Marine laboratories and public aquaria need to pick up live jellyfish without tearing them, which nets and scoops do. We build hand-held sampling wands, each fitted out for one laboratory or boat. We want a soft underwater gripper head for the wand's lower end, worked by water.

The wand is a tube of 10 mm outside and 8 mm bore, held near upright, with a 6.4 × 3.2 mm water hose inside. The order includes the tube's lowest 100 mm; we will cut the full length from the same stock. Our pump gives one line of water, holds its pressure when stopped and draws it back when reversed. There is no power at the head. It works in sea water and is rinsed afterwards.

The crew must be able to see and clear trapped air, and to change one worn gripping member with hand tools. One spare must suit any place on any head.

The maker is a small instrument firm with mills, lathes, several kinds of 3D printer, sheet-metal and casting benches, and suppliers for tooling, moulding, coating, technical textiles and catalogue parts.

| Target | Value |
|---|---|
| Heads a year | 10 |
| Animal | bell about 40 mm, almost weightless in water |
| Straight pull to hold | 0.2 N |
| Slanting drag, without damage | 0.77 N |
| Mean contact pressure | 0.2 kPa at most |
| Open mouth, at rest | 150 mm at least |
| Width in any working position | 300 mm at most |
| Mass in air, with 100 mm of tube | 160 g at most |
| Water supply | 0.414 bar above ambient |
| Time to close | 3 s |
| Life of a gripping member | 80 grasps |
| Cost of a head | €600, with €1,500 for all tooling |

**Design reasoning**

## How little force is allowed

A finger 8.5 mm wide that wraps 110° round a 40 mm animal touches it over 38 mm, or 326 mm². At 0.2 kPa it may press with only 0.065 N. Yet the fingers together must hold 0.2 N. The head needs many weak fingers that cannot squeeze hard.

| Choice | Taken | Alternative, and why it loses |
|---|---|---|
| Drive | ribbon that water swells on one face | hinged fingers with motors: no power at the head, and each would have to be controlled to 0.065 N |
| Number | six | four: 0.05 N each at a 39 mm lever is 1.95 N mm; a ribbon has 1.5 |
| Opening | splay moulded into the ribbon | straight ribbons: the end pair would hang only 82 mm apart |
| Water to the fingers | a thin tube and coupling each | channels in the palm: each limp root would need a face seal |
| Manifold | acrylic | aluminium: 39 g more, so 170 g in all, and opaque |

## A ribbon that curls at 0.414 bar

Each ribbon is 128 mm long and 2.8 mm thick: a 0.15 mm fibre sheet inside, a 2.3 mm silicone body, and a 0.35 mm silicone membrane outside. A channel 4.2 mm wide and 0.5 mm deep runs under the membrane. Water swells the membrane, the fibres keep their length, and the ribbon curls toward the fibres.

The swollen section is 16.6 mm², centred 3.7 mm from the fibres, so the water gives 0.0414 × 16.6 × 3.7 = 2.5 N mm. The membrane's lengthwise pull takes 0.67, and the body's own spring at 110° takes 0.35. About 1.5 N mm is left.

A centred straight pull, shared by all six, bears at the middle of the palm, 39 mm in from an end wall: 0.2/6 × 39 = 1.3 N mm. The margin is thin, and is gone at a lever of 45 mm.

To pass a 40 mm animal and reach the middle, an end ribbon goes 45 mm down and 39 mm across, 84 mm in all. It has 107 mm free below its clamp. With 10 mm more, an end pair laid straight out would span 312 mm, over the 300 allowed.

The splay is 38° over 44 mm. It sets the end tips 187 mm apart with no pressure. All six fingers come from one mould, so any spare fits any seat.

## Six water joints in a hollow palm

The palm is a trough 78 × 45 mm at its face, with two fingers on each long side and one at each end. The manifold lies on two rails above it. One 4 mm gallery runs the manifold's length, with the inlet at the left and a capped bleed at the right.

Six Luer outlets hang under it at 12.3 mm pitch. Their 11 mm rings leave 1.3 mm between them, too little for fingers, so each adapter has a 6 mm hexagon. A blunt needle locks on each outlet, and a 1.5 mm silicone tube leads from it through a window to the finger's root. The tubes bend no tighter than 4.5 mm.

At the root, adhesive fills a 4 mm well round the tube. A snug 6 mm throat keeps it from the tube's end.

## A clamp that must not shut the channel

The clamp squeezes only the ribbon's edges, by 0.5 mm, under its two screws. From there it lifts by 9°, which leaves 3.4 mm over the membrane at its lower lip. The free membrane rises 3.6 mm, so the lip is rounded to 0.8 mm. If a ribbon slips, its adhesive bead, 3.2 mm thick, catches on the 2.3 mm groove.

## Getting the hose out of the tube

The hose turns out through a slot in the rod, by a brass elbow, and loops to the inlet. A split socket closes round rod and elbow. Its 1 mm slit stays open, so the cross screws' whole pull grips the rod. A peg in each half holds if the grip fades.

Carbon tube would be much stiffer, but in sea water it corrodes brass and steel that touch it. Phenolic laminate does not, and is cheap stock.

## Pieces for ten heads a year

Injection tools cost thousands each. Against €1,500 for all tooling, that leaves printing, machining and one simple casting mould.

| Piece | Material | Process, and what it asks |
|---|---|---|
| Palm | clear resin | printed, trough open upward |
| Socket halves | resin | printed upright on the flange, for a round bore; both alike |
| Clamps | resin | printed on the screwed edge, so the lip needs no supports |
| Manifold | acrylic | milled; gallery drilled from both ends |
| Rod | phenolic laminate | sawn, slotted, cross-drilled |
| Finger | silicone, Shore 20A | poured, with the fibre sheet pressed in by the mould's lid; channel open to one face |
| Fibre sheet | nylon and polyurethane nanofibre | strip cut with the fibres lengthwise |
| Membrane | silicone film | cut, then cured onto the body |
| Luer fittings, needle hubs | polypropylene | bought |
| Elbow | brass CW617N | bought |
| Root seal | silicone adhesive | poured round the tube |
| Hoses, tubes, washers | silicone | bought |
| Screws, nuts | stainless steel 316 | bought |

## Assembly, and changing one finger

1. Finish each finger with its tube and needle, and leak-test it.
2. Screw the adapters into the manifold on their washers.
3. Draw the hose through the rod, fit the elbow, close the socket and bolt it to the manifold. M2 screws that bear on resin get 0.05 N m.
4. Lock the six needles on in the open. Raise the palm with the ribbons led out through its windows, and fit its four screws.
5. Clamp the fingers, fit the outer hoses, fill and bleed.

To change a finger, all six clamps and the palm's four screws come off, and the palm is lowered. Only that finger's needle is unlocked.

## Check against the brief

| Target | Verdict |
|---|---|
| 40 mm animal | met: 84 mm of ribbon needed, 107 free |
| 0.2 N straight | to be tested: 1.5 N mm against 1.3, a sum to be redone for the wider ribbon |
| 0.77 N slanting | to be tested: 0.6 MPa in one fibre sheet (0.77 N on 1.28 mm²); the clamp's hold is unproven |
| 0.2 kPa | missed by the sum, and to be tested: 1.5 N mm / 39 mm / 326 mm² = 0.12 kPa from an end finger; a side finger, whose wall is 22.5 mm from the middle, gives 0.204, and an animal nearer to that wall could feel more. The ribbon must be wider below its clamp, round the same channel; how wide has to be worked out for an animal off centre, and the stiffer body will take a little from the thin margin in hold |
| Mouth 150 mm | met: 187 mm as moulded |
| Width 300 mm | met by the sum, and to be tested: about 242 mm at the furthest intended sweep-back. Nothing stops a limp ribbon, but an end pair laid straight out spans 2 × (39 + 107) = 292 mm, which leaves 8 mm for ribbons that lift or slip a little in their clamps |
| 160 g | to be weighed: estimate 131 g |
| 0.414 bar | to be tested: the fingers are sized for it |
| 3 s | to be tested: each finger takes 1.5 ml, and its tube and needle then lose about 9 of the 41 kPa; all six need 9 ml in that time, and the buyer has yet to confirm the pump's flow |
| 80 grasps | to be tested |
| See and clear air | gallery met: clear acrylic, with a bleed at its far end; fingers missed as drawn: they and their tubes are opaque, and must be made of clear silicone. Clearing them is to be tested |
| Change one member | met, with hand tools: 12 clamp screws, four palm screws and one Luer lock; how many changes the threads in the resin palm and the acrylic manifold stand is to be tested |
| One spare for every place | to be tested: the finger fits every seat, but the tubes' runs differ from 66 to 70 mm, so a spare carries 70 mm and its slack must find room |
| Wand tube and hose | met: 10/8 mm tube, 6.4 mm hose |
| Sea water | to be tested, once the elbow's brass is changed |
| €600 and €1,500 | not costed; printing, one finger mould and catalogue fittings are chosen for it, but both sums have to be worked out before release |

Weak spots still open:

- **Membrane.** It fails somewhere between 1.5 and 2 times working pressure, so the pump must be limited. The head has no relief valve, and the buyer must still say what limits the pump.
- **Speed.** Closing in 1 s would need 5.3 m/s in the needles, and 14 kPa for velocity alone. A curl of 90°/s can only be a short peak.
- **Air.** The fingers are dead ends, so air in them must be drawn out by cycling the pump.
- **Rod.** Held level, 0.5 m of it droops about 27 mm under the head's 1.3 N (taking 7 GPa), so the wand must be kept near upright, as the brief has it.
- **Socket.** A little over twice the set torque would, by estimate, crack a rib, so the cross screws need a torque driver, and a printed pair must be tried first.
- **Elbow.** Its brass is not a dezincification-resistant grade, so it must be changed for one that is, such as CW602N. Rinsing still matters.
- **Palm.** It drains through the unused lower clamp holes, but about 10 ml stays until it is tipped. Its floor needs a drain hole, which isn't in the model yet.

In the model that follows, the ribbons are still 8.5 mm wide from root to tip. Their width below the clamp has yet to be worked out and drawn, and the head can't be released before that, since the finger mould depends on it.

design.py (build123d, millimetres) builds the pieces and their assembly, and ends with product, the parts list, where each made piece names the folder of its shop programs. Its other words: bodies: what moves as one, the first standing still; joins: how the copies of a body hold; joints: a tree, each at 0 in the pose drawn; order: each copy with the way it comes from, and how far; show: about six seconds of the product at work; stands: false if it is held, hung or bolted down; mounted: what a wall, door or bench holds; bends: pressed aside as the other moves; part_of: the larger machine; in_place: wound, tied or threaded where it sits; limbs: a latch, tab or flap that bends as part of its piece; yearly: how many are made in a year; spec: the ratings, loads, sizes and flows of such a product; drives: what moves each axis; tools: tool points with their payload.

FILE: design.py
"""Ultra-gentle six-finger underwater gripper: the head of a hand-held wand that catches jellyfish.

Water comes down the rod, round the hose loop and into the manifold. Six needles and thin tubes
inside the palm lead it to six silicone ribbons. It swells the membrane on their outer faces,
the fibre sheets on their inner faces keep their length, and the ribbons curl into a cage.
"""
from math import atan2, cos, degrees, radians, sin, tan
from typing import NamedTuple

from build123d import *


# Palm: a hollow trough under two rails. Heights count from the palm face.
PALM_L, PALM_W, PALM_H = 78, 45, 33
SIDE_LEAN, END_LEAN = 17, 1
PALM_WALL, PALM_BEVEL = 2.5, 1
RAIL_H, RAIL_GAP, EAR_R = 7.5, 19, 3
SCOOP_L, SCOOP_W, SCOOP_DEPTH, SCOOP_R, SCOOP_BLEND = 44, 28, 6, 8, 4  # a dish that clears the flange bolts' heads
SILL_Z, SIDE_WINDOW_W, END_WINDOW_W = 26, 10, 18
PILOT_D, BOSS_D, BOSS_L = 1.7, 4.5, 5
PALM_Z = 84.6  # the palm face above the lowest fingertip

# Manifold
BAR_L, BAR_W, BAR_T, BAR_CORNER_R, BAR_EDGE = 89, 33, 9.5, 1, 0.3
BAR_Z = PALM_H + RAIL_H
CORNER_PITCH, SPARE_PITCH, BOLT_PITCH = (83, 27), (65, 27), (19, 19)
GALLERY_H = 5  # height in the bar of the one channel that feeds all fingers
GALLERY_D = 4  # wide enough for a drill to reach the middle from each end port
PORTS, PORT_PITCH = 6, 12.3
PORT_THREAD, PORT_THREAD_PITCH = 5, 0.8  # M5, sealed by a gasket on the flat face round its mouth
PORT_THREAD_L, PORT_DEPTH = 4.8, 6.2
PORT_DRILL = PORT_THREAD - PORT_THREAD_PITCH

# Socket and rod
SOCKET_Z = BAR_Z + BAR_T
SOCKET_D, SOCKET_H, SOCKET_GAP, LEAD_IN = 18, 51, 1, 0.5
FLANGE_D, FLANGE_T = 32, 4.5
RIB_T, RIB_SPAN, RIB_R = 4.2, 28, 1.5
RIB_ROOT_R = 2  # the ribs carry the cross screws' pull in bending, so their roots are blended and have no notch
TRAP_W, TRAP_DEPTH = 4.2, 1.2  # a seat that keeps a flange nut from turning
ROD_NIP = 0.04  # each half, drawn tight, nips the rod by so much
PEG_H, PEG_D, PEG_L, PEG_EDGE, PEG_HOLE_D = 9, 2.7, 1.5, 0.3, 3  # a peg in each half keys the rod
CROSS_PITCH, CROSS_HEIGHTS = 22, (9, 47.5)
OUTLET_H, OUTLET_D = 21, 6.8
ROD_D = 10
ROD_BORE = 8
ROD_L = 100
ROD_SLOT_L = 14  # long enough to put the elbow in
ROD_CLEAR = 1  # the rod ends short of the manifold, so that the flange seats and the bore drains
ROD_Z, ROD_PEG_H, ROD_OUTLET_H = SOCKET_Z + ROD_CLEAR, PEG_H - ROD_CLEAR, OUTLET_H - ROD_CLEAR

# M2 fasteners: ISO 4762 screws, ISO 4032 nuts. They bear on resin, and are tightened with a torque driver to 0.05 N m
M2, M2_PITCH = 2, 0.4
M2_CLEAR, M2_CLEAR_PRINTED = 2.2, 2.5
HEAD_D, HEAD_H, HEAD_EDGE, KEY_AF, KEY_DEPTH = 3.8, 2, 0.2, 1.5, 1.1
NUT_AF, NUT_H = 4, 1.6
CLAMP_SCREW_L, CROSS_SCREW_L, FLANGE_BOLT_L, CORNER_SCREW_L = 6, 12, 16, 20

# Luer lock, ISO 80369-7: a 6 % cone inside a threaded ring
CONE_TIP_D, CONE_TAPER, CONE_PROUD, CONE_ENGAGED, FEMALE_DEPTH = 4, 0.06, 2.1, 5.5, 7.5
LUG_D, LUG_L, LUER_BODY_D, LUER_BORE = 7.8, 2, 6.6, 2
RING_D, RING_L, RING_FLOOR, RING_FLUTES, FLUTE_D = 11, 7, 1.2, 12, 1
CONE_L = RING_L + CONE_PROUD
GRIP_FROM, GRIP_TO, GRIP_AF, FITTING_EDGE = 5, 8.2, 10.2, 0.5
CAP_DISH_D, CAP_DISH = 8, 0.2
NECK_D, NECK_TO = 4.4, 8.7  # between a female fitting's grip and its barb
STUD_L, SHOULDER_D, SHOULDER_T = 4, 8, 0.6
GASKET_T, GASKET_SET = 0.8, 0.65  # free, and a fifth of a turn past finger tight
SPANNER_AF, SPANNER_L = 6, 4.3  # a spanner goes between the outlets' rings and the manifold
OUTLET_NECK, END_NECK = SHOULDER_T + SPANNER_L, 1.2
LUER_MOUTH = CONE_L - CONE_ENGAGED  # a locked female fitting's mouth, from the back of the ring
BARB_TIP_D, BARB_ROOT_D, BARB_D, BARB_L, BARB_GAP = 3, 3.2, 3.9, 5, 1  # for 1/8 inch bore
ELBOW_D, ELBOW_UP = 6.3, 3.5
HUB_L, HUB_NOSE_D, CANNULA_D, CANNULA_BORE, CANNULA_L = 17, 3.4, 0.9, 0.6, 6.4  # 20 gauge x 1/4 inch

# Hoses and feed tubes
HOSE_D, HOSE_BORE = 6.4, 3.2
LOOP_R = 19.5
COUPLING_X = -61.5
DROP_FROM_X, DROP_TO_X, DROP_RADII = -43, -19.5, (9, 20)
TUBE_D, TUBE_BORE, TUBE_ON_NEEDLE = 1.5, 0.75, 6
TUBE_BEND_R, TUBE_LOW_Z, TUBE_FLOOR_RUN, TUBE_LEAD = 3 * TUBE_D, 3.4, 12, 1.5
TUBE_SPAN, TUBE_SWING = 10.4, 44  # an end finger's tube crosses its sill at an angle, to pass its needle

# Finger section, from the inner face outward
FINGER_L, FINGER_W = 128, 8.5  # an end pair laid straight out stays within 300
FIBRE_T = 0.15
BODY_T, MEMBRANE_T = 2.3, 0.35
FINGER_T = FIBRE_T + BODY_T + MEMBRANE_T
CHANNEL_W, CHANNEL_H = 4.2, 0.5
TIP_L = 3  # the solid end, where the channel stops
BOND_X = FIBRE_T + BODY_T  # the face that the membrane is cured to
FLOOR_X = BOND_X - CHANNEL_H
ROOT_Z = 11  # the ribbon's root, up the wall from the middle of its clamp
# The tube goes through a well of adhesive and a snug throat, up to the step of a pool that opens into the channel
WELL_L, WELL_H, THROAT_L, POOL_L, POOL_H = 4, 1.8, 6, 3, 1.3
TUBE_IN_ROOT = WELL_L + THROAT_L
TUBE_X = BOND_X - WELL_H / 2
BEAD_W, BEAD_H, BEAD_T, BEAD_R = 9.5, 5, 3.2, 1.4  # the adhesive above the clamp

# Clamp. It grips with the foot under its two screws; from there it lifts off the wall and gives the membrane room to swell
CLAMP_SIZE, CLAMP_HOLE_PITCH, CLAMP_CORNER_R, CLAMP_LIFT = 20, 16, 2, 9
CLAMP_FLANGE_T, CLAMP_T, HUMP_FOOT_W, HUMP_TOP_W, HUMP_R = 2, 4.2, 12, 10.4, 1
CLAMP_FOOT_L, SPOT_FACE_D = 6, 4.6
CLAMP_SQUEEZE = 0.5  # on the two walls beside the channel
RELIEF_W, RELIEF_PLAY, RELIEF_R, LIP_R = 5.5, 0.3, 1, 0.8  # over the channel the clamp stands clear, and its lip is round
GROOVE_W = 10  # room for the squeezed silicone to spread
SIDE_SEAT_Z, END_SEAT_Z = 16, 15
LEFT_SEAT_X, RIGHT_SEAT_X = -17, 12

SPLAY, SPLAY_L = 38, 44
SPLAY_FROM = ROOT_Z + CLAMP_SIZE / 2
SPLAY_R = SPLAY_L / radians(SPLAY)

# Service
WORKING_BAR = 0.414
SILICONE_MPA = 0.37
PULL_OUT_N, SIDE_PULL_N = 0.2, 0.77  # what frees the catch, straight and at a slant
CATCH_AT = 95  # from the root to where the catch bears on a ribbon
CURL_PIVOT = 53  # from the root to the hinge that swings the tip along the same path as an even curl
CURL_RANGE = (-38, 142)  # from streaming back to the tip at the palm; a curled tip turns half as far again as this hinge
CURL_APPROACH, CURL_GRASP = -20, 75  # swept back as the wand comes down; the end fingers' tips meet under the catch
CAGE_BEND = 110  # how far a tip has turned round the catch
CURL_SPEED = 90  # degrees a second
GRIPPER_G, WAND_STUB_G = 122, 9


class Finger(NamedTuple):
    """One finger's place: its wall, and its port in the manifold."""

    name: str
    facing: float  # the way its wall looks, in degrees from +x
    along: float  # its place along a side wall
    port: int


LEFT = Finger("Left", 180, 0, 0)
RIGHT = Finger("Right", 0, 0, 5)
FRONT_LEFT = Finger("Front left", -90, LEFT_SEAT_X, 1)
FRONT_RIGHT = Finger("Front right", -90, RIGHT_SEAT_X, 3)
BACK_LEFT = Finger("Back left", 90, LEFT_SEAT_X, 2)
BACK_RIGHT = Finger("Back right", 90, RIGHT_SEAT_X, 4)
FINGERS = (LEFT, RIGHT, FRONT_LEFT, FRONT_RIGHT, BACK_LEFT, BACK_RIGHT)


# ---- Places, counted from the middle of the palm face


def grid(pitch):
    """The four corners of a hole pattern."""
    return [(i * pitch[0] / 2, j * pitch[1] / 2) for i in (-1, 1) for j in (-1, 1)]


def port_x(port):
    return (port - (PORTS - 1) / 2) * PORT_PITCH


def seat(finger):
    """The middle of a clamp's seat: x out of the wall, z up it."""
    at_end = finger.facing % 180 == 0
    half, lean, z = (PALM_L / 2, END_LEAN, END_SEAT_Z) if at_end else (PALM_W / 2, SIDE_LEAN, SIDE_SEAT_Z)
    return Pos(finger.along, 0, z) * Rot(0, 0, finger.facing) * Pos(half - z * tan(radians(lean)), 0, 0) * Rot(0, -lean, 0)


def clamp_holes(rows=(1, -1)):
    """A clamp's holes on its seat, z out of the wall. Only the upper row has screws."""
    return [Pos(0, side * CLAMP_HOLE_PITCH / 2, row * CLAMP_HOLE_PITCH / 2) * Rot(0, 90, 0) for row in rows for side in (-1, 1)]


def nut_seats():
    """Where the nuts bear on the socket's ribs and on its flange: z out of the face, x through a nut's corners."""
    on_ribs = [Plane((RIB_T, side * CROSS_PITCH / 2, z), (0, 0, 1), (1, 0, 0)).location for z in CROSS_HEIGHTS for side in (-1, 1)]
    on_flange = [Pos(x, y, FLANGE_T - TRAP_DEPTH) * Rot(0, 0, degrees(atan2(y, x))) for x, y in grid(BOLT_PITCH)]
    return on_ribs, on_flange


def station(s):
    """A ribbon's inner face on its seat, at s from its root: x outward, z toward the root."""
    before = min(s, SPLAY_FROM)
    run = min(s - before, SPLAY_L)
    return Pos(SPLAY_R, 0, ROOT_Z - before) * Rot(0, -SPLAY * run / SPLAY_L, 0) * Pos(-SPLAY_R, 0, before + run - s)


def point(place, x=0, y=0, z=0):
    return (place * Pos(x, y, z)).position


GALLERY_Z, OUTLET_Z = BAR_Z + GALLERY_H, SOCKET_Z + OUTLET_H
INLET = Pos(-BAR_L / 2, 0, GALLERY_Z) * Rot(0, -90, 0)
BLEED = Pos(BAR_L / 2, 0, GALLERY_Z) * Rot(0, 90, 0)
OUTLETS = [Pos(port_x(f.port), 0, BAR_Z) * Rot(180, 0, 0) for f in FINGERS]
ON_GASKET = Pos(0, 0, GASKET_SET)
ON_OUTLET, ON_END = (ON_GASKET * Pos(0, 0, neck + LUER_MOUTH) for neck in (OUTLET_NECK, END_NECK))  # a female fitting locked on an adapter
COUPLING_Z = GALLERY_Z + 2 * LOOP_R
COUPLING = Pos(COUPLING_X, 0, COUPLING_Z) * Rot(0, 90, 0)


# ---- Palm, manifold, socket and rod


def trough(wall, top, mode=Mode.ADD):
    """The palm's outer body, or with a wall the room inside it."""
    sections = []
    for z in (wall, top):
        length, width = (size - 2 * z * tan(radians(lean)) - 2 * wall / cos(radians(lean)) for size, lean in ((PALM_L, END_LEAN), (PALM_W, SIDE_LEAN)))
        with BuildSketch(Plane.XY.offset(z), mode=Mode.PRIVATE) as section:
            Rectangle(length, width)
        sections.append(section.sketch)
    return loft(sections, ruled=True, mode=mode)


def make_palm():
    with BuildPart() as palm:
        trough(0, PALM_H)
        chamfer([edge for edge in palm.edges() if edge.center().Z < PALM_H - 1], PALM_BEVEL)
        trough(PALM_WALL, PALM_H, Mode.SUBTRACT)
        # Windows through which the feed tubes reach the finger roots
        with Locations((0, 0, SILL_Z)):
            Box(PALM_L, END_WINDOW_W, PALM_H, align=(Align.CENTER, Align.CENTER, Align.MIN), mode=Mode.SUBTRACT)
        with Locations((LEFT_SEAT_X, 0, SILL_Z), (RIGHT_SEAT_X, 0, SILL_Z)):
            Box(SIDE_WINDOW_W, PALM_W, PALM_H, align=(Align.CENTER, Align.CENTER, Align.MIN), mode=Mode.SUBTRACT)
        # Two rails, whose ends are the four ears
        with BuildSketch(Plane.XY.offset(PALM_H)):
            with GridLocations(0, (BAR_W + RAIL_GAP) / 2, 1, 2):
                RectangleRounded(BAR_L, (BAR_W - RAIL_GAP) / 2, EAR_R)
            with Locations(*grid(CORNER_PITCH), *grid(SPARE_PITCH)):
                Circle(M2_CLEAR_PRINTED / 2, mode=Mode.SUBTRACT)
        extrude(amount=RAIL_H)
        with BuildSketch(Plane.XY.offset(BAR_Z)):
            RectangleRounded(SCOOP_L, SCOOP_W, SCOOP_R)
        scoop = extrude(amount=-SCOOP_DEPTH, mode=Mode.PRIVATE)
        add(scoop.fillet(SCOOP_BLEND, scoop.edges().group_by(Axis.Z)[0]), mode=Mode.SUBTRACT)
        # Four pilot holes at each clamp's seat, each with a boss behind the wall
        with Locations(*[seat(f) * hole for f in FINGERS for hole in clamp_holes()]):
            Cylinder(BOSS_D / 2, BOSS_L, align=(Align.CENTER, Align.CENTER, Align.MAX))
            Hole(PILOT_D / 2, BOSS_L)
    return palm.part


def make_manifold():
    with BuildPart() as bar:
        with BuildSketch():
            RectangleRounded(BAR_L, BAR_W, BAR_CORNER_R)
            with Locations(*grid(CORNER_PITCH)):
                Circle(M2 / 2, mode=Mode.SUBTRACT)
            with Locations(*grid(SPARE_PITCH), *grid(BOLT_PITCH)):
                Circle(M2_CLEAR / 2, mode=Mode.SUBTRACT)
        extrude(amount=BAR_T)
        chamfer([edge for face in bar.faces().filter_by(Axis.Z) for edge in face.outer_wire().edges()], BAR_EDGE)
        with Locations(Pos(0, 0, GALLERY_H) * Rot(0, 90, 0)):
            Cylinder(GALLERY_D / 2, BAR_L, mode=Mode.SUBTRACT)
        # Inlet, bleed and six outlet ports
        with Locations(*[Pos(0, 0, -BAR_Z) * port for port in (INLET, BLEED, *OUTLETS)]):
            Hole(PORT_THREAD / 2, PORT_THREAD_L)
            Hole(PORT_DRILL / 2, PORT_DEPTH)
    return bar.part


def make_socket_half():
    """The half on +x. The slit stays open, so the screws' whole pull squeezes the rod; the peg holds the rod if the nip fades."""
    with BuildPart() as half:
        with BuildSketch(Plane.YZ):
            Rectangle(RIB_SPAN, SOCKET_H, align=(Align.CENTER, Align.MIN))
        extrude(amount=RIB_T)
        fillet(half.edges().filter_by(Axis.X).group_by(Axis.Z)[-1], RIB_R)
        with BuildSketch():
            Circle(SOCKET_D / 2)
        extrude(amount=SOCKET_H)
        fillet(half.edges(Select.NEW).filter_by(Axis.Z).group_by(Axis.X)[-1], RIB_ROOT_R)
        with BuildSketch():
            Circle(FLANGE_D / 2)
            with Locations(*grid(BOLT_PITCH)):
                Circle(M2_CLEAR_PRINTED / 2, mode=Mode.SUBTRACT)
        extrude(amount=FLANGE_T)
        split(bisect_by=Plane.YZ.offset(SOCKET_GAP / 2))
        with Locations((-ROD_NIP, 0, SOCKET_H)):
            CounterSinkHole(ROD_D / 2, ROD_D / 2 + LEAD_IN, SOCKET_H, 90)
        with BuildSketch(Plane.YZ.offset(ROD_D / 2 - PEG_L)):
            with Locations((0, PEG_H)):
                Circle(PEG_D / 2)
        extrude(amount=PEG_L)
        chamfer(half.edges(Select.LAST).sort_by(Axis.X)[0], PEG_EDGE)
        screws = [(side * CROSS_PITCH / 2, z) for side in (-1, 1) for z in CROSS_HEIGHTS]
        with BuildSketch(Plane.YZ):
            with Locations((0, OUTLET_H)):
                Circle(OUTLET_D / 2)
            with Locations(*screws):
                Circle(M2_CLEAR_PRINTED / 2)
        extrude(amount=SOCKET_D, mode=Mode.SUBTRACT)
        # The flange nuts' seats, which run out at the rim
        _, on_flange = nut_seats()
        with BuildSketch(*on_flange):
            RegularPolygon(TRAP_W / 2, 6, major_radius=False)
            Rectangle(TRAP_W, TRAP_W, align=(Align.MIN, Align.CENTER))
        extrude(amount=TRAP_DEPTH, mode=Mode.SUBTRACT)
    return half.part


def make_rod():
    with BuildPart() as rod:
        with BuildSketch():
            Circle(ROD_D / 2)
            Circle(ROD_BORE / 2, mode=Mode.SUBTRACT)
        extrude(amount=ROD_L)
        # The slot by which the water leaves the rod
        with BuildSketch(Plane.YZ):
            with Locations((0, ROD_OUTLET_H + (ROD_SLOT_L - OUTLET_D) / 2)):
                SlotOverall(ROD_SLOT_L, OUTLET_D, rotation=90)
        extrude(amount=-ROD_D, mode=Mode.SUBTRACT)
        with Locations(Pos(0, 0, ROD_PEG_H) * Rot(0, 90, 0)):
            Cylinder(PEG_HOLE_D / 2, 2 * ROD_D, mode=Mode.SUBTRACT)
    return rod.part


def make_clamp():
    """A saddle over the finger's root. It squeezes the ribbon's edges, leaves the channel open, and stops the bead of adhesive."""
    lifted = Pos(RELIEF_PLAY, 0, CLAMP_SIZE / 2) * Rot(0, -CLAMP_LIFT, 0) * Pos(0, 0, -CLAMP_SIZE / 2)
    face, foot_rise = Plane.YZ.location, RELIEF_PLAY + CLAMP_FOOT_L * tan(radians(CLAMP_LIFT))
    with BuildPart() as clamp:
        with BuildSketch(lifted) as section:
            Polygon((0, -HUMP_FOOT_W / 2), (CLAMP_FLANGE_T, -HUMP_FOOT_W / 2), (CLAMP_T, -HUMP_TOP_W / 2), (CLAMP_T, HUMP_TOP_W / 2), (CLAMP_FLANGE_T, HUMP_FOOT_W / 2), (0, HUMP_FOOT_W / 2), align=None)
            fillet(section.vertices().group_by(Axis.X)[-1], HUMP_R)
        extrude(amount=CLAMP_SIZE / 2, both=True)
        with BuildSketch(lifted * face):
            RectangleRounded(CLAMP_SIZE, CLAMP_SIZE, CLAMP_CORNER_R)
        extrude(amount=CLAMP_FLANGE_T)
        with BuildSketch(lifted * face):
            RectangleRounded(CLAMP_SIZE, CLAMP_SIZE, CLAMP_CORNER_R)
            with Locations((0, -CLAMP_FOOT_L)):
                Rectangle(2 * CLAMP_SIZE, CLAMP_SIZE, mode=Mode.SUBTRACT)
        extrude(amount=-CLAMP_FLANGE_T)
        split(bisect_by=Plane.YZ)
        # The relief over the channel, with its round lip
        with BuildSketch(lifted):
            RectangleRounded(2 * FINGER_T, RELIEF_W, RELIEF_R)
        extrude(amount=CLAMP_SIZE, both=True, mode=Mode.SUBTRACT)
        lip = clamp.faces().sort_by(Axis.Z)[0].edges()
        fillet([edge for edge in lip if abs(edge.center().Y) < RELIEF_W / 2 + 0.1 and point(lifted.inverse(), *edge.center()).X < CLAMP_T - 0.1], LIP_R)
        # The groove: level over the foot, and then rising
        for place, depth in ((face, FINGER_T - CLAMP_SQUEEZE), (lifted * face, FINGER_T - CLAMP_SQUEEZE - foot_rise)):
            with Locations(place):
                Box(GROOVE_W, 2 * CLAMP_SIZE, 2 * depth, mode=Mode.SUBTRACT)
        with Locations(*[hole * Pos(0, 0, CLAMP_T) for hole in clamp_holes((1,))]):
            CounterBoreHole(M2_CLEAR_PRINTED / 2, SPOT_FACE_D / 2, CLAMP_T - CLAMP_FLANGE_T, CLAMP_T)
        with Locations(*[lifted * hole for hole in clamp_holes((-1,))]):
            Hole(M2_CLEAR_PRINTED / 2, CLAMP_T)
    return clamp.part


# ---- Fingers


def spine(start=0, end=FINGER_L):
    """The middle line of a ribbon's inner face: under the clamp, through the splay, and on toward the tip."""
    first, bend, middle, straight, last = (point(station(s)) for s in (start, SPLAY_FROM, SPLAY_FROM + SPLAY_L / 2, SPLAY_FROM + SPLAY_L, end))
    with BuildLine(mode=Mode.PRIVATE) as line:
        Line(first, bend)
        ThreePointArc(bend, middle, straight)
        Line(straight, last)
    return line.wire()


def strip(width, inner, outer, start=0, end=FINGER_L, mode=Mode.ADD):
    """A layer that follows the ribbon between two heights above its inner face."""
    with BuildSketch(station(start) * Pos(inner, 0, 0), mode=Mode.PRIVATE) as section:
        Rectangle(outer - inner, width, align=(Align.MIN, Align.CENTER))
    return sweep(section.sketch, spine(start, end), mode=mode)


def make_finger(inner=FIBRE_T):
    """Shore 20A silicone, cast on its fibre sheet. The channel is open to the outer face and ends blind before the tip."""
    channel_end, from_face = FINGER_L - TIP_L - CHANNEL_W / 2, (Align.MAX, Align.CENTER, Align.MAX)
    with BuildPart() as body:
        strip(FINGER_W, inner, BOND_X)
        strip(CHANNEL_W, FLOOR_X, FINGER_T, TUBE_IN_ROOT, channel_end, Mode.SUBTRACT)
        with BuildSketch(station(channel_end) * Plane.YZ.offset(FLOOR_X).location):
            Circle(CHANNEL_W / 2)
        extrude(amount=FINGER_T, mode=Mode.SUBTRACT)
        # Well, throat and pool
        with Locations((BOND_X, 0, ROOT_Z)):
            Box(WELL_H, CHANNEL_W, WELL_L, align=from_face, mode=Mode.SUBTRACT)
        with BuildSketch(station(0)):
            with Locations((BOND_X, 0)):
                SlotCenterToCenter(WELL_H, TUBE_D)
        extrude(amount=-TUBE_IN_ROOT, mode=Mode.SUBTRACT)
        with Locations((BOND_X, 0, ROOT_Z - TUBE_IN_ROOT)):
            Box(POOL_H, CHANNEL_W, POOL_L, align=from_face, mode=Mode.SUBTRACT)
    return body.part


def make_fibre_sheet():
    """Nylon-6 and polyurethane nanofibres, laid lengthwise: the face that cannot stretch."""
    with BuildPart() as sheet:
        strip(FINGER_W, 0, FIBRE_T)
    return sheet.part


def make_membrane():
    """The film that roofs the channel; its 0.03 bonding coat merges into it in the cure."""
    with BuildPart() as film:
        strip(FINGER_W, BOND_X, FINGER_T)
    return film.part


def tube_at_root(span=2 * TUBE_BEND_R + 0.1, swing=0):
    """The feed tube's corners on a seat: through the window, over, and down to its stop in the finger."""
    top = ROOT_Z + TUBE_LEAD + TUBE_BEND_R
    return [(TUBE_X - span * cos(radians(swing)), span * sin(radians(swing)), top), (TUBE_X, 0, top), (TUBE_X, 0, ROOT_Z - TUBE_IN_ROOT)]


def hose(corners, radius, outside, bore=0, mode=Mode.ADD):
    """A round hose along straights and bends."""
    with BuildLine(mode=Mode.PRIVATE) as path:
        FilletPolyline(*corners, radius=radius)
    with BuildSketch(Plane(corners[0], z_dir=Vector(corners[1]) - Vector(corners[0])), mode=Mode.PRIVATE) as section:
        Circle(outside / 2)
        if bore:
            Circle(bore / 2, mode=Mode.SUBTRACT)
    return sweep(section.sketch, path.wire(), mode=mode)


def make_root_seal():
    """Silicone adhesive that fills the well round the tube, and covers the root with a bead."""
    with BuildPart() as seal:
        with BuildSketch(station(0)):
            Rectangle(BEAD_T, BEAD_W, align=(Align.MIN, Align.CENTER))
        extrude(amount=BEAD_H)
        fillet([edge for edge in seal.edges() if edge.center().X > 0.1 and edge.center().Z > ROOT_Z + 0.1], BEAD_R)
        with BuildSketch(station(0)):
            with Locations((TUBE_X, 0)):
                Rectangle(WELL_H, CHANNEL_W)
        extrude(amount=-WELL_L)
        hose(tube_at_root(), TUBE_BEND_R, TUBE_D, mode=Mode.SUBTRACT)
    return seal.part


def feed_tube(finger):
    """From its needle down to the palm's floor, across it, up and out through the window."""
    start = point(OUTLETS[FINGERS.index(finger)] * ON_OUTLET, z=HUB_L + CANNULA_L - TUBE_ON_NEEDLE)
    over = tube_at_root(TUBE_SPAN, TUBE_SWING) if finger in (LEFT, RIGHT) else tube_at_root()
    window, *root = [point(seat(finger), *corner) for corner in over]
    low = Vector(start.X, 0, TUBE_LOW_Z)
    aim = root[0] if finger is BACK_LEFT else window  # this one keeps nearer the wall, to pass its neighbour's ring
    foot = low + Vector(aim.X - low.X, aim.Y).normalized() * TUBE_FLOOR_RUN
    with BuildPart() as tube:
        hose([start, low, foot, window, *root], TUBE_BEND_R, TUBE_D, TUBE_BORE)
    return tube.part


def make_end_tube():
    return feed_tube(RIGHT)


def make_front_left_tube():
    return feed_tube(FRONT_LEFT)


def make_front_right_tube():
    return feed_tube(FRONT_RIGHT)


def make_back_left_tube():
    return feed_tube(BACK_LEFT)


def make_back_right_tube():
    return feed_tube(BACK_RIGHT)


# ---- Bought fittings, hoses and fasteners


def turned(*profile, mode=Mode.ADD):
    """A body of revolution about z, from (diameter, z) corners."""
    with BuildSketch(Plane.XZ, mode=Mode.PRIVATE) as section:
        Polygon(*[(d / 2, z) for d, z in profile], align=None)
    return revolve(section.sketch, Axis.Z, mode=mode)


def cone_d(from_tip):
    return CONE_TIP_D + CONE_TAPER * from_tip


def male_lock(z):
    """Ring and cone of a male Luer lock whose back is at z, from the rim to the bore."""
    corners = [(RING_D - 2 * FITTING_EDGE, 0), (RING_D, FITTING_EDGE), (RING_D, RING_L - FITTING_EDGE), (RING_D - 2 * FITTING_EDGE, RING_L), (LUG_D, RING_L), (LUG_D, RING_FLOOR), (cone_d(CONE_L - RING_FLOOR), RING_FLOOR), (CONE_TIP_D, CONE_L), (LUER_BORE, CONE_L)]
    return [(d, z + h) for d, h in corners]


def female_lock(bore):
    """Cone and lugs of a female Luer lock whose mouth is at 0, from the bore to the outside."""
    return [(bore, FEMALE_DEPTH), (cone_d(CONE_ENGAGED - FEMALE_DEPTH), FEMALE_DEPTH), (cone_d(CONE_ENGAGED), 0), (LUG_D, 0), (LUG_D, LUG_L), (LUER_BODY_D, LUG_L), (LUER_BODY_D, GRIP_FROM)]


def two_lugs():
    """Flats on a female lock's rim, which leave its two lugs."""
    with GridLocations(0, LUER_BODY_D + LUG_D, 1, 2):
        Box(2 * LUG_D, LUG_D, 2 * LUG_L, mode=Mode.SUBTRACT)


def barb(z, way):
    """A hose barb that stands on z, from its root to its bore."""
    corners = [(BARB_ROOT_D, 0), (BARB_ROOT_D, BARB_GAP + BARB_L / 3), (BARB_D, BARB_GAP + BARB_L / 3), (BARB_TIP_D, BARB_GAP + BARB_L), (LUER_BORE, BARB_GAP + BARB_L)]
    return [(d, z + way * h) for d, h in corners]


def grip():
    """The finger grip of a female fitting: a hexagon whose corners and edges are turned off."""
    with BuildSketch(Plane.XY.offset(GRIP_FROM), mode=Mode.PRIVATE) as section:
        RegularPolygon(GRIP_AF / 2, 6, major_radius=False)
    core, face = LUER_BODY_D - 2 * FITTING_EDGE, RING_D - 2 * FITTING_EDGE
    blank = turned((core, GRIP_FROM), (face, GRIP_FROM), (RING_D, GRIP_FROM + FITTING_EDGE), (RING_D, GRIP_TO - FITTING_EDGE), (face, GRIP_TO), (core, GRIP_TO), mode=Mode.PRIVATE)
    add(blank & extrude(section.sketch, GRIP_TO - GRIP_FROM, mode=Mode.PRIVATE))


def stud(shoulder):
    """An adapter's M5 stud and the shoulder that bears on its gasket, from the bore outward."""
    return [(LUER_BORE, -STUD_L), (PORT_DRILL, -STUD_L), (PORT_THREAD, PORT_THREAD_PITCH / 2 - STUD_L), (PORT_THREAD, 0), (SHOULDER_D, 0), (SHOULDER_D, shoulder)]


def make_luer_adapter():
    """An outlet: the rings stand too close for fingers, so it has a hexagon under its ring."""
    with BuildPart() as adapter:
        turned(*stud(SHOULDER_T), (PORT_THREAD, SHOULDER_T), (PORT_THREAD, OUTLET_NECK), *male_lock(OUTLET_NECK))
        with BuildSketch(Plane.XY.offset(SHOULDER_T)):
            RegularPolygon(SPANNER_AF / 2, 6, major_radius=False, rotation=30)
            Circle(LUER_BORE / 2, mode=Mode.SUBTRACT)
        extrude(amount=SPANNER_L)
    return adapter.part


def make_end_adapter():
    """Inlet or bleed: its ring stands free, and is turned by hand."""
    with BuildPart() as adapter:
        turned(*stud(END_NECK), *male_lock(END_NECK))
    return adapter.part


def make_port_gasket():
    """It grips the stud, and so stays on its adapter."""
    with BuildPart() as gasket:
        with BuildSketch():
            Circle(SHOULDER_D / 2)
            Circle(PORT_THREAD / 2, mode=Mode.SUBTRACT)
        extrude(amount=GASKET_T)
    return gasket.part


def make_male_barb():
    with BuildPart() as fitting:
        turned(*barb(0, -1)[::-1], *male_lock(0))
        with PolarLocations(RING_D / 2, RING_FLUTES):
            Cylinder(FLUTE_D / 2, 2 * RING_L, mode=Mode.SUBTRACT)
    return fitting.part


def make_female_barb():
    with BuildPart() as fitting:
        turned(*female_lock(LUER_BORE), (LUER_BODY_D, GRIP_TO), (NECK_D, GRIP_TO), (NECK_D, NECK_TO), *barb(NECK_TO, 1))
        two_lugs()
        grip()
    return fitting.part


def make_bleed_cap():
    with BuildPart() as cap:
        turned(*female_lock(0), (LUER_BODY_D, GRIP_TO), (0, GRIP_TO))
        two_lugs()
        grip()
        with Locations((0, 0, GRIP_TO)):
            Hole(CAP_DISH_D / 2, CAP_DISH)
    return cap.part


def make_needle():
    end = HUB_L + CANNULA_L
    with BuildPart() as needle:
        turned(*female_lock(CANNULA_BORE), (HUB_NOSE_D, HUB_L), (CANNULA_D, HUB_L), (CANNULA_D, end), (CANNULA_BORE, end))
        two_lugs()
    return needle.part


def make_elbow():
    """One leg points up the rod, the other out through the socket's wall"""
    with BuildPart() as elbow:
        Sphere(ELBOW_D / 2)
        for place, shank in ((Location(), ELBOW_UP), (Rot(0, -90, 0), SOCKET_D / 2 - BARB_GAP)):
            leg = turned((LUER_BORE, 0), (ELBOW_D, 0), (ELBOW_D, shank), *barb(shank, 1), mode=Mode.PRIVATE)
            add(place * leg)
        hose([(0, 0, ELBOW_D), (0, 0, 0), (-ELBOW_D, 0, 0)], LUER_BORE, LUER_BORE, mode=Mode.SUBTRACT)
    return elbow.part


def make_rod_hose():
    with BuildPart() as length:
        with BuildSketch(Plane.XY.offset(OUTLET_Z + ELBOW_UP + BARB_GAP)):
            Circle(HOSE_D / 2)
            Circle(HOSE_BORE / 2, mode=Mode.SUBTRACT)
        extrude(amount=ROD_L - ROD_OUTLET_H - ELBOW_UP - BARB_GAP)
    return length.part


def make_short_hose():
    start = point(COUPLING, z=LUER_MOUTH + NECK_TO + BARB_GAP)
    with BuildPart() as length:
        hose([start, (DROP_FROM_X, 0, COUPLING_Z), (DROP_TO_X, 0, OUTLET_Z), (-SOCKET_D / 2, 0, OUTLET_Z)], DROP_RADII, HOSE_D, HOSE_BORE)
    return length.part


def make_loop_hose():
    start, end = point(INLET * ON_END, z=NECK_TO + BARB_GAP), point(COUPLING, z=-BARB_GAP)
    turn_x = end.X - BARB_GAP
    with BuildPart() as length:
        with BuildLine() as path:
            Line(start, (turn_x, 0, GALLERY_Z))
            ThreePointArc((turn_x, 0, GALLERY_Z), (turn_x - LOOP_R, 0, GALLERY_Z + LOOP_R), (turn_x, 0, COUPLING_Z))
            Line((turn_x, 0, COUPLING_Z), end)
        with BuildSketch(Plane(start, z_dir=(-1, 0, 0))):
            Circle(HOSE_D / 2)
            Circle(HOSE_BORE / 2, mode=Mode.SUBTRACT)
        sweep(path=path.wire())
    return length.part


def make_screw(length):
    with BuildPart() as screw:
        turned((0, -length), (M2 - M2_PITCH, -length), (M2, M2_PITCH / 2 - length), (M2, 0), (HEAD_D, 0), (HEAD_D, HEAD_H - HEAD_EDGE), (HEAD_D - 2 * HEAD_EDGE, HEAD_H), (0, HEAD_H))
        with BuildSketch(Plane.XY.offset(HEAD_H)):
            RegularPolygon(KEY_AF / 2, 6, major_radius=False)
        extrude(amount=-KEY_DEPTH, mode=Mode.SUBTRACT)
    return screw.part


def make_nut():
    with BuildPart() as nut:
        with BuildSketch():
            RegularPolygon(NUT_AF / 2, 6, major_radius=False)
            Circle(M2 / 2, mode=Mode.SUBTRACT)
        extrude(amount=NUT_H)
    return nut.part

if __name__ == "__main__":
    up = Pos(0, 0, PALM_Z)
    on = {f: up * seat(f) for f in FINGERS}
    cross = [up * Pos(0, side * CROSS_PITCH / 2, SOCKET_Z + z) for z in CROSS_HEIGHTS for side in (-1, 1)]
    half, adapter, female_barb, needle, end_tube = make_socket_half(), make_luer_adapter(), make_female_barb(), make_needle(), make_end_tube()
    finger, fibre_sheet, membrane, seal = make_finger(), make_fibre_sheet(), make_membrane(), make_root_seal()
    clamp, end_adapter, gasket, nut = make_clamp(), make_end_adapter(), make_port_gasket(), make_nut()
    clamp_screw, cross_screw, flange_bolt, corner_screw = map(make_screw, (CLAMP_SCREW_L, CROSS_SCREW_L, FLANGE_BOLT_L, CORNER_SCREW_L))
    assembly = Compound(children=[
        up * make_palm(),  # Palm-1
        up * Pos(0, 0, BAR_Z) * make_manifold(),  # Manifold-1
        *[up * Pos(0, 0, SOCKET_Z) * Rot(0, 0, turn) * half for turn in (0, 180)],  # Socket half
        up * Pos(0, 0, ROD_Z) * make_rod(),  # Rod-1
        *[on[f] * clamp for f in FINGERS],  # Clamp
        *[on[f] * finger for f in FINGERS],  # Finger
        *[on[f] * fibre_sheet for f in FINGERS],  # Fibre sheet
        *[on[f] * membrane for f in FINGERS],  # Membrane
        *[on[f] * seal for f in FINGERS],  # Root seal
        *[up * Rot(0, 0, f.facing) * end_tube for f in (LEFT, RIGHT)],  # End tube
        up * make_front_left_tube(),  # Front left tube-1
        up * make_front_right_tube(),  # Front right tube-1
        up * make_back_left_tube(),  # Back left tube-1
        up * make_back_right_tube(),  # Back right tube-1
        *[up * port * ON_GASKET * adapter for port in OUTLETS],  # Luer adapter
        *[up * port * ON_GASKET * end_adapter for port in (INLET, BLEED)],  # End adapter
        *[up * port * gasket for port in (*OUTLETS, INLET, BLEED)],  # Port gasket
        *[up * port * ON_OUTLET * needle for port in OUTLETS],  # Needle
        up * BLEED * ON_END * make_bleed_cap(),  # Bleed cap-1
        *[up * place * female_barb for place in (INLET * ON_END, COUPLING * Pos(0, 0, LUER_MOUTH))],  # Female barb
        up * COUPLING * make_male_barb(),  # Male barb-1
        up * Pos(0, 0, OUTLET_Z) * make_elbow(),  # Elbow-1
        up * make_rod_hose(),  # Rod hose-1
        up * make_short_hose(),  # Short hose-1
        up * make_loop_hose(),  # Loop hose-1
        *[on[f] * hole * Pos(0, 0, CLAMP_FLANGE_T) * clamp_screw for f in FINGERS for hole in clamp_holes((1,))],  # Clamp screw
        *[up * Pos(x, y, PALM_H) * Rot(180, 0, 0) * corner_screw for x, y in grid(CORNER_PITCH)],  # Corner screw
        *[up * Pos(x, y, BAR_Z) * Rot(180, 0, 0) * flange_bolt for x, y in grid(BOLT_PITCH)],  # Flange bolt
        *[place * Pos(-RIB_T, 0, 0) * Rot(0, -90, 0) * cross_screw for place in cross],  # Cross screw
        *[up * Pos(0, 0, SOCKET_Z) * place * nut for seats in nut_seats() for place in seats],  # Nut
    ])


# ---- The product


def copies(name, first, last):
    return [f"{name}-{k}" for k in range(first, last + 1)]


def where(place, x=0, y=0, z=0):
    return list(point(Pos(0, 0, PALM_Z) * place, x, y, z))


def way(place, x=0, y=0, z=0):
    return list(point(place, x, y, z) - point(place))


def thread(male, d, pitch, start, end):
    return {"male": male, "d": d, "pitch": pitch, "from": list(start), "to": list(end)}


def curl_moment(bend):
    """What a ribbon has left to hold with at working pressure, in N m, once it has bent by so many degrees."""
    pressure, shear, half = WORKING_BAR / 10, SILICONE_MPA / 3, CHANNEL_W / 2
    # The membrane swells to an arc of twice this angle, at which its tension bears the pressure
    arc = 2
    for _ in range(20):
        arc = pressure * half / (shear * MEMBRANE_T) + sin(arc) ** 4 / arc**3
    radius, stretch = half / sin(arc), arc / sin(arc)
    swell, centre = radius**2 * (arc - sin(arc) * cos(arc)), BODY_T - radius * cos(arc)
    # About the fibres: the water's thrust, less the membrane's lengthwise pull and the body's spring
    water = pressure * (swell * centre + 2 / 3 * half**3 + CHANNEL_W * CHANNEL_H * (BODY_T - CHANNEL_H / 2))
    film = shear * (1 - stretch**-2) * CHANNEL_W * MEMBRANE_T * (centre + radius / stretch)
    spring = SILICONE_MPA * FINGER_W * (BODY_T + MEMBRANE_T) ** 3 / 3 * radians(bend) / (FINGER_L - SPLAY_FROM)
    return (water - film - spring) / 1000


TEAL, PALE_TEAL, MILKY = "#45c4b4 rubber", "#a8ded6 rubber", "#d5d8d6 plastic"
FEED_TUBE = {"bought": f"silicone tube {TUBE_D} x {TUBE_BORE}, cut to length", "material": "silicone", "finish": "#e2643c rubber", "tube": TUBE_D}
HOSE = {"bought": "silicone hose 1/4 x 1/8 inch, cut to length", "material": "silicone", "finish": "#bdbda6 rubber", "tube": HOSE_D}
ADAPTER = {"material": "PP", "finish": MILKY, "threads": [thread(True, PORT_THREAD, PORT_THREAD_PITCH, (0, 0, 0), (0, 0, -STUD_L))]}
# The feed tubes are one stock, cut 66 to 70 long; each is drawn as it lies in the palm
TUBES = ["End tube-1", "End tube-2", *[f"{f.name} tube-1" for f in FINGERS[2:]]]

pieces = {
    "Palm": {"folder": "palm", "material": "resin", "finish": "#b5a69c clear"},
    "Manifold": {"folder": "manifold", "material": "acrylic", "finish": "clear"},
    "Socket half": {"folder": "socket_half", "material": "resin", "finish": "#d6d4a8 clear"},
    "Rod": {"folder": "rod", "material": "phenolic laminate", "finish": "#1d1b20 plastic"},
    "Clamp": {"folder": "clamp", "material": "resin", "finish": "#776d68 plastic"},
    "Finger": {"folder": "finger", "material": "silicone", "finish": TEAL},
    "Fibre sheet": {"folder": "fibre_sheet", "material": "fabric", "finish": PALE_TEAL},
    "Membrane": {"folder": "membrane", "material": "silicone", "finish": TEAL},
    "Root seal": {"bought": "one-part silicone adhesive (Sil-Poxy), tinted, as cured", "material": "silicone", "finish": TEAL},
    **{name.rpartition("-")[0]: FEED_TUBE for name in TUBES},
    **{name: HOSE for name in ("Rod hose", "Short hose", "Loop hose")},
    "Luer adapter": {"bought": f"male Luer lock to M5 adapter, {SPANNER_AF} mm hexagon", **ADAPTER},
    "End adapter": {"bought": "male Luer lock to M5 adapter, short, finger tight", **ADAPTER},
    "Port gasket": {"bought": f"flat sealing washer for M5, {PORT_THREAD} x {SHOULDER_D} x {GASKET_T}", "material": "silicone", "finish": "#d5d8d6 rubber"},
    "Needle": {"bought": "blunt dispensing needle 20 gauge x 1/4 inch, Luer lock hub", "material": "PP", "finish": "#ee8fa0 plastic"},
    "Bleed cap": {"bought": "female Luer lock cap", "material": "PP", "finish": "#ecebe2 plastic"},
    "Female barb": {"bought": "female Luer lock to 1/8 inch barb", "material": "PP", "finish": MILKY},
    "Male barb": {"bought": "male Luer lock to 1/8 inch barb", "material": "PP", "finish": MILKY},
    "Elbow": {"bought": "barbed elbow for 1/8 inch hose", "material": "brass CW617N", "finish": "brass"},
    "Clamp screw": {"bought": f"thread-forming socket cap screw M2 x {CLAMP_SCREW_L}", "material": "stainless steel 316", "finish": "stainless steel", "threads": [thread(True, M2, -M2_PITCH, (0, 0, 0), (0, 0, -CLAMP_SCREW_L))]},
    "Corner screw": {"bought": f"ISO4762 M2x{CORNER_SCREW_L}", "material": "stainless steel 316", "finish": "stainless steel"},
    "Flange bolt": {"bought": f"ISO4762 M2x{FLANGE_BOLT_L}", "material": "stainless steel 316", "finish": "stainless steel"},
    "Cross screw": {"bought": f"ISO4762 M2x{CROSS_SCREW_L}", "material": "stainless steel 316", "finish": "stainless steel"},
    "Nut": {"bought": "ISO4032 M2", "material": "stainless steel 316", "finish": "stainless steel"},
}
joins = [
    ["Socket half-1", "Rod-1", "clamp"], ["Socket half-2", "Rod-1", "clamp"],
    # The hoses are stretched over barbs
    ["Rod hose-1", "Elbow-1", "press"], ["Short hose-1", "Elbow-1", "press"], ["Short hose-1", "Female barb-2", "press"],
    ["Loop hose-1", "Male barb-1", "press"], ["Loop hose-1", "Female barb-1", "press"],
    ["Female barb-1", "End adapter-1", "press"], ["Bleed cap-1", "End adapter-2", "press"], ["Female barb-2", "Male barb-1", "press"],
    *[[f"Needle-{k}", f"Luer adapter-{k}", "press"] for k in range(1, PORTS + 1)],
]
bodies, joints, drives, limbs, bends, finger_steps, clamp_steps = {"hub": ["Palm-1"]}, [], [], [], [], [], []
PAST_PIVOT = [[-FINGER_T, -FINGER_W, -FINGER_L], [FINGER_L, FINGER_W, point(station(CURL_PIVOT), FINGER_T / 2).Z]]

for k, f in enumerate(FINGERS, 1):
    name, ribbon = f"{f.name.lower()} curl", f"{f.name.lower()} finger"
    body, sheet, film, seal, needle, tube = f"Finger-{k}", f"Fibre sheet-{k}", f"Membrane-{k}", f"Root seal-{k}", f"Needle-{k}", TUBES[k - 1]
    # A wet coat of the same silicone cures the membrane onto the body. The adhesive seals the tube in the root and covers
    # the ends of all three layers; the tube's other end is stretched over the needle
    joins += [[body, sheet, "overmould"], [body, film, "glue"], *[[seal, other, "glue"] for other in (body, sheet, film, tube)], [tube, needle, "press"]]
    bodies[ribbon] = [body]
    curl = {"at": where(seat(f) * station(CURL_PIVOT), FINGER_T / 2), "axis": way(seat(f), y=1), "range": list(CURL_RANGE)}
    joints.append({"name": name, "type": "hinge", "on": "hub", "moves": ribbon, "flexes": body, **curl})
    # Each finger is an actuator of its own, fed by its tube; all six get the one pressure of the gallery
    drives.append({"joint": name, "by": [tube, body], "rated": curl_moment(CAGE_BEND), "peak": curl_moment(0), "speed": CURL_SPEED})
    # Sheet and membrane are fast under the clamp, and beyond it they bend with the body, about its axis and by its angle
    for layer, copy in (("fibres", sheet), ("membrane", film)):
        limbs.append({"name": f"{f.name.lower()} {layer}", "of": copy, "box": PAST_PIVOT, **curl})
        bends.append([limbs[-1]["name"], body])
    outward = way(seat(f) * station(FINGER_L / 2), x=1)
    # A finger is finished and leak tested with its tube and needle, and is then locked to its outlet in the open
    finger_steps += [
        {"group": ribbon, "steps": [
            {"put": [sheet]},
            {"put": [body], "from": outward, "travel": 20},
            {"put": [film], "from": outward, "travel": 20},
            {"put": [tube], "from": way(seat(f), z=1), "travel": 15},
            {"put": [seal], "in_place": "poured"},
            {"put": [needle], "from": [0, 0, 1], "travel": 10},
        ]},
        {"put": [f"@{ribbon}"], "from": [0, 0, -1], "travel": 15},
    ]
    clamp_steps += [
        {"put": [f"Clamp-{k}"], "from": way(seat(f), x=1), "travel": 15},
        {"put": copies("Clamp screw", 2 * k - 1, 2 * k), "from": way(seat(f), x=1), "travel": 12},
    ]


def curls(angle):
    """One pressure: all six fingers at the same curl."""
    return {bend["name"]: angle for bend in joints + limbs}


# Supply: one water line, 0.414 bar above ambient, from the peristaltic pump in its own box, switched at the wand's grip.
# Rod hose, elbow, short hose, coupling, loop hose, inlet, gallery; then adapter, needle and tube to each finger's channel.
# The stopped pump holds the grasp and the reversed pump opens it. The head has no wire, board, sensor or valve:
# the supply must keep to that pressure, since a membrane fails somewhere between 1.5 and 2 times as much.
product = {
    "name": "Ultra-gentle six-finger underwater gripper",
    "yearly": 10,
    "part_of": "hand-held sampling wand with its pump box",
    "stands": False,
    "mounted": ["Rod-1"],
    "pieces": pieces,
    "bodies": bodies,
    "joins": joins,
    "joints": joints,
    "drives": drives,
    "limbs": limbs,
    "bends": bends,
    "tools": [{"on": f"Finger-{k}", "at": where(seat(f) * station(CATCH_AT)), "payload_kg": PULL_OUT_N / 9.81 / len(FINGERS)} for k, f in enumerate(FINGERS, 1)],
    "order": [
        {"put": ["Manifold-1"]},
        {"put": copies("Port gasket", 1, 6), "from": [0, 0, -1], "travel": 15},
        {"put": copies("Luer adapter", 1, 6), "from": [0, 0, -1], "travel": 15},
        {"put": ["Port gasket-7"], "from": [-1, 0, 0], "travel": 15},
        {"put": ["End adapter-1"], "from": [-1, 0, 0], "travel": 15},
        {"put": ["Port gasket-8"], "from": [1, 0, 0], "travel": 15},
        {"put": ["End adapter-2"], "from": [1, 0, 0], "travel": 15},
        {"group": "stem", "steps": [
            {"put": ["Rod-1"]},
            # The hose is drawn through the rod, pushed on the elbow outside the slot and pulled back with it
            {"put": ["Elbow-1"], "from": [-1, 0, 0], "travel": 20},
            {"put": ["Rod hose-1"], "in_place": "threaded"},
            {"put": ["Socket half-1"], "from": [1, 0, 0], "travel": 20},
            {"put": ["Socket half-2"], "from": [-1, 0, 0], "travel": 25},
            # A 4 mm nut driver holds each nut on its rib while the screw is drawn tight
            {"put": copies("Nut", 1, 4), "from": [1, 0, 0], "travel": 20},
            {"put": copies("Cross screw", 1, 4), "from": [-1, 0, 0], "travel": 25},
        ]},
        {"put": ["@stem"], "from": [0, 0, 1], "travel": 20},
        # The flange nuts slide into their seats from the rim, under the cross screws' tips
        *[{"put": [f"Nut-{k}"], "from": way(place, x=1), "travel": 10} for k, place in enumerate(nut_seats()[1], 5)],
        {"put": copies("Flange bolt", 1, 4), "from": [0, 0, -1], "travel": 30},
        *finger_steps,
        # The limp ribbons are led out through the windows as the palm comes up; lowering it again frees any one needle
        {"put": ["Palm-1"], "from": [0, 0, -1], "travel": 40},
        {"put": copies("Corner screw", 1, 4), "from": [0, 0, -1], "travel": 22},
        *clamp_steps,
        {"put": ["Female barb-1"], "from": [-1, 0, 0], "travel": 15},
        {"put": ["Short hose-1"], "from": [-1, 0, 0], "travel": 10},
        {"put": ["Female barb-2"], "from": [-1, 0, 0], "travel": 10},
        {"put": ["Male barb-1"], "from": [-1, 0, 0], "travel": 15},
        {"put": ["Loop hose-1"], "from": [-1, 0, 0], "travel": 15},
        {"put": ["Bleed cap-1"], "from": [1, 0, 0], "travel": 15},
    ],
    "show": [
        {"move": curls(CURL_APPROACH), "seconds": 1.2},
        {"move": curls(CURL_GRASP), "seconds": 2.4},
        {"move": curls(CURL_GRASP), "seconds": 1},
        {"move": curls(0), "seconds": 1.6},
    ],
    "spec": {
        "grams": GRIPPER_G + WAND_STUB_G,
        "loads": [
            {"in": "Manifold-1", "bar": WORKING_BAR},
            {"on": "Palm-1", "newtons": SIDE_PULL_N, "way": [1, 0, 0], "at": where(Location())},
            # At a slant the catch drags on a ribbon lengthwise: its fibres and its clamp bear that, not the water
            {"on": "Fibre sheet-2", "newtons": SIDE_PULL_N, "way": way(seat(RIGHT) * station(CATCH_AT), z=-1), "at": where(seat(RIGHT) * station(CATCH_AT))},
        ],
        "flows": [{"of": "water", "bar": WORKING_BAR, "in": where(Location(), z=ROD_Z + ROD_L - 2), "out": where(seat(f), TUBE_X, 0, ROOT_Z - TUBE_IN_ROOT - 1), "bore": CHANNEL_H} for f in FINGERS],
    },
}
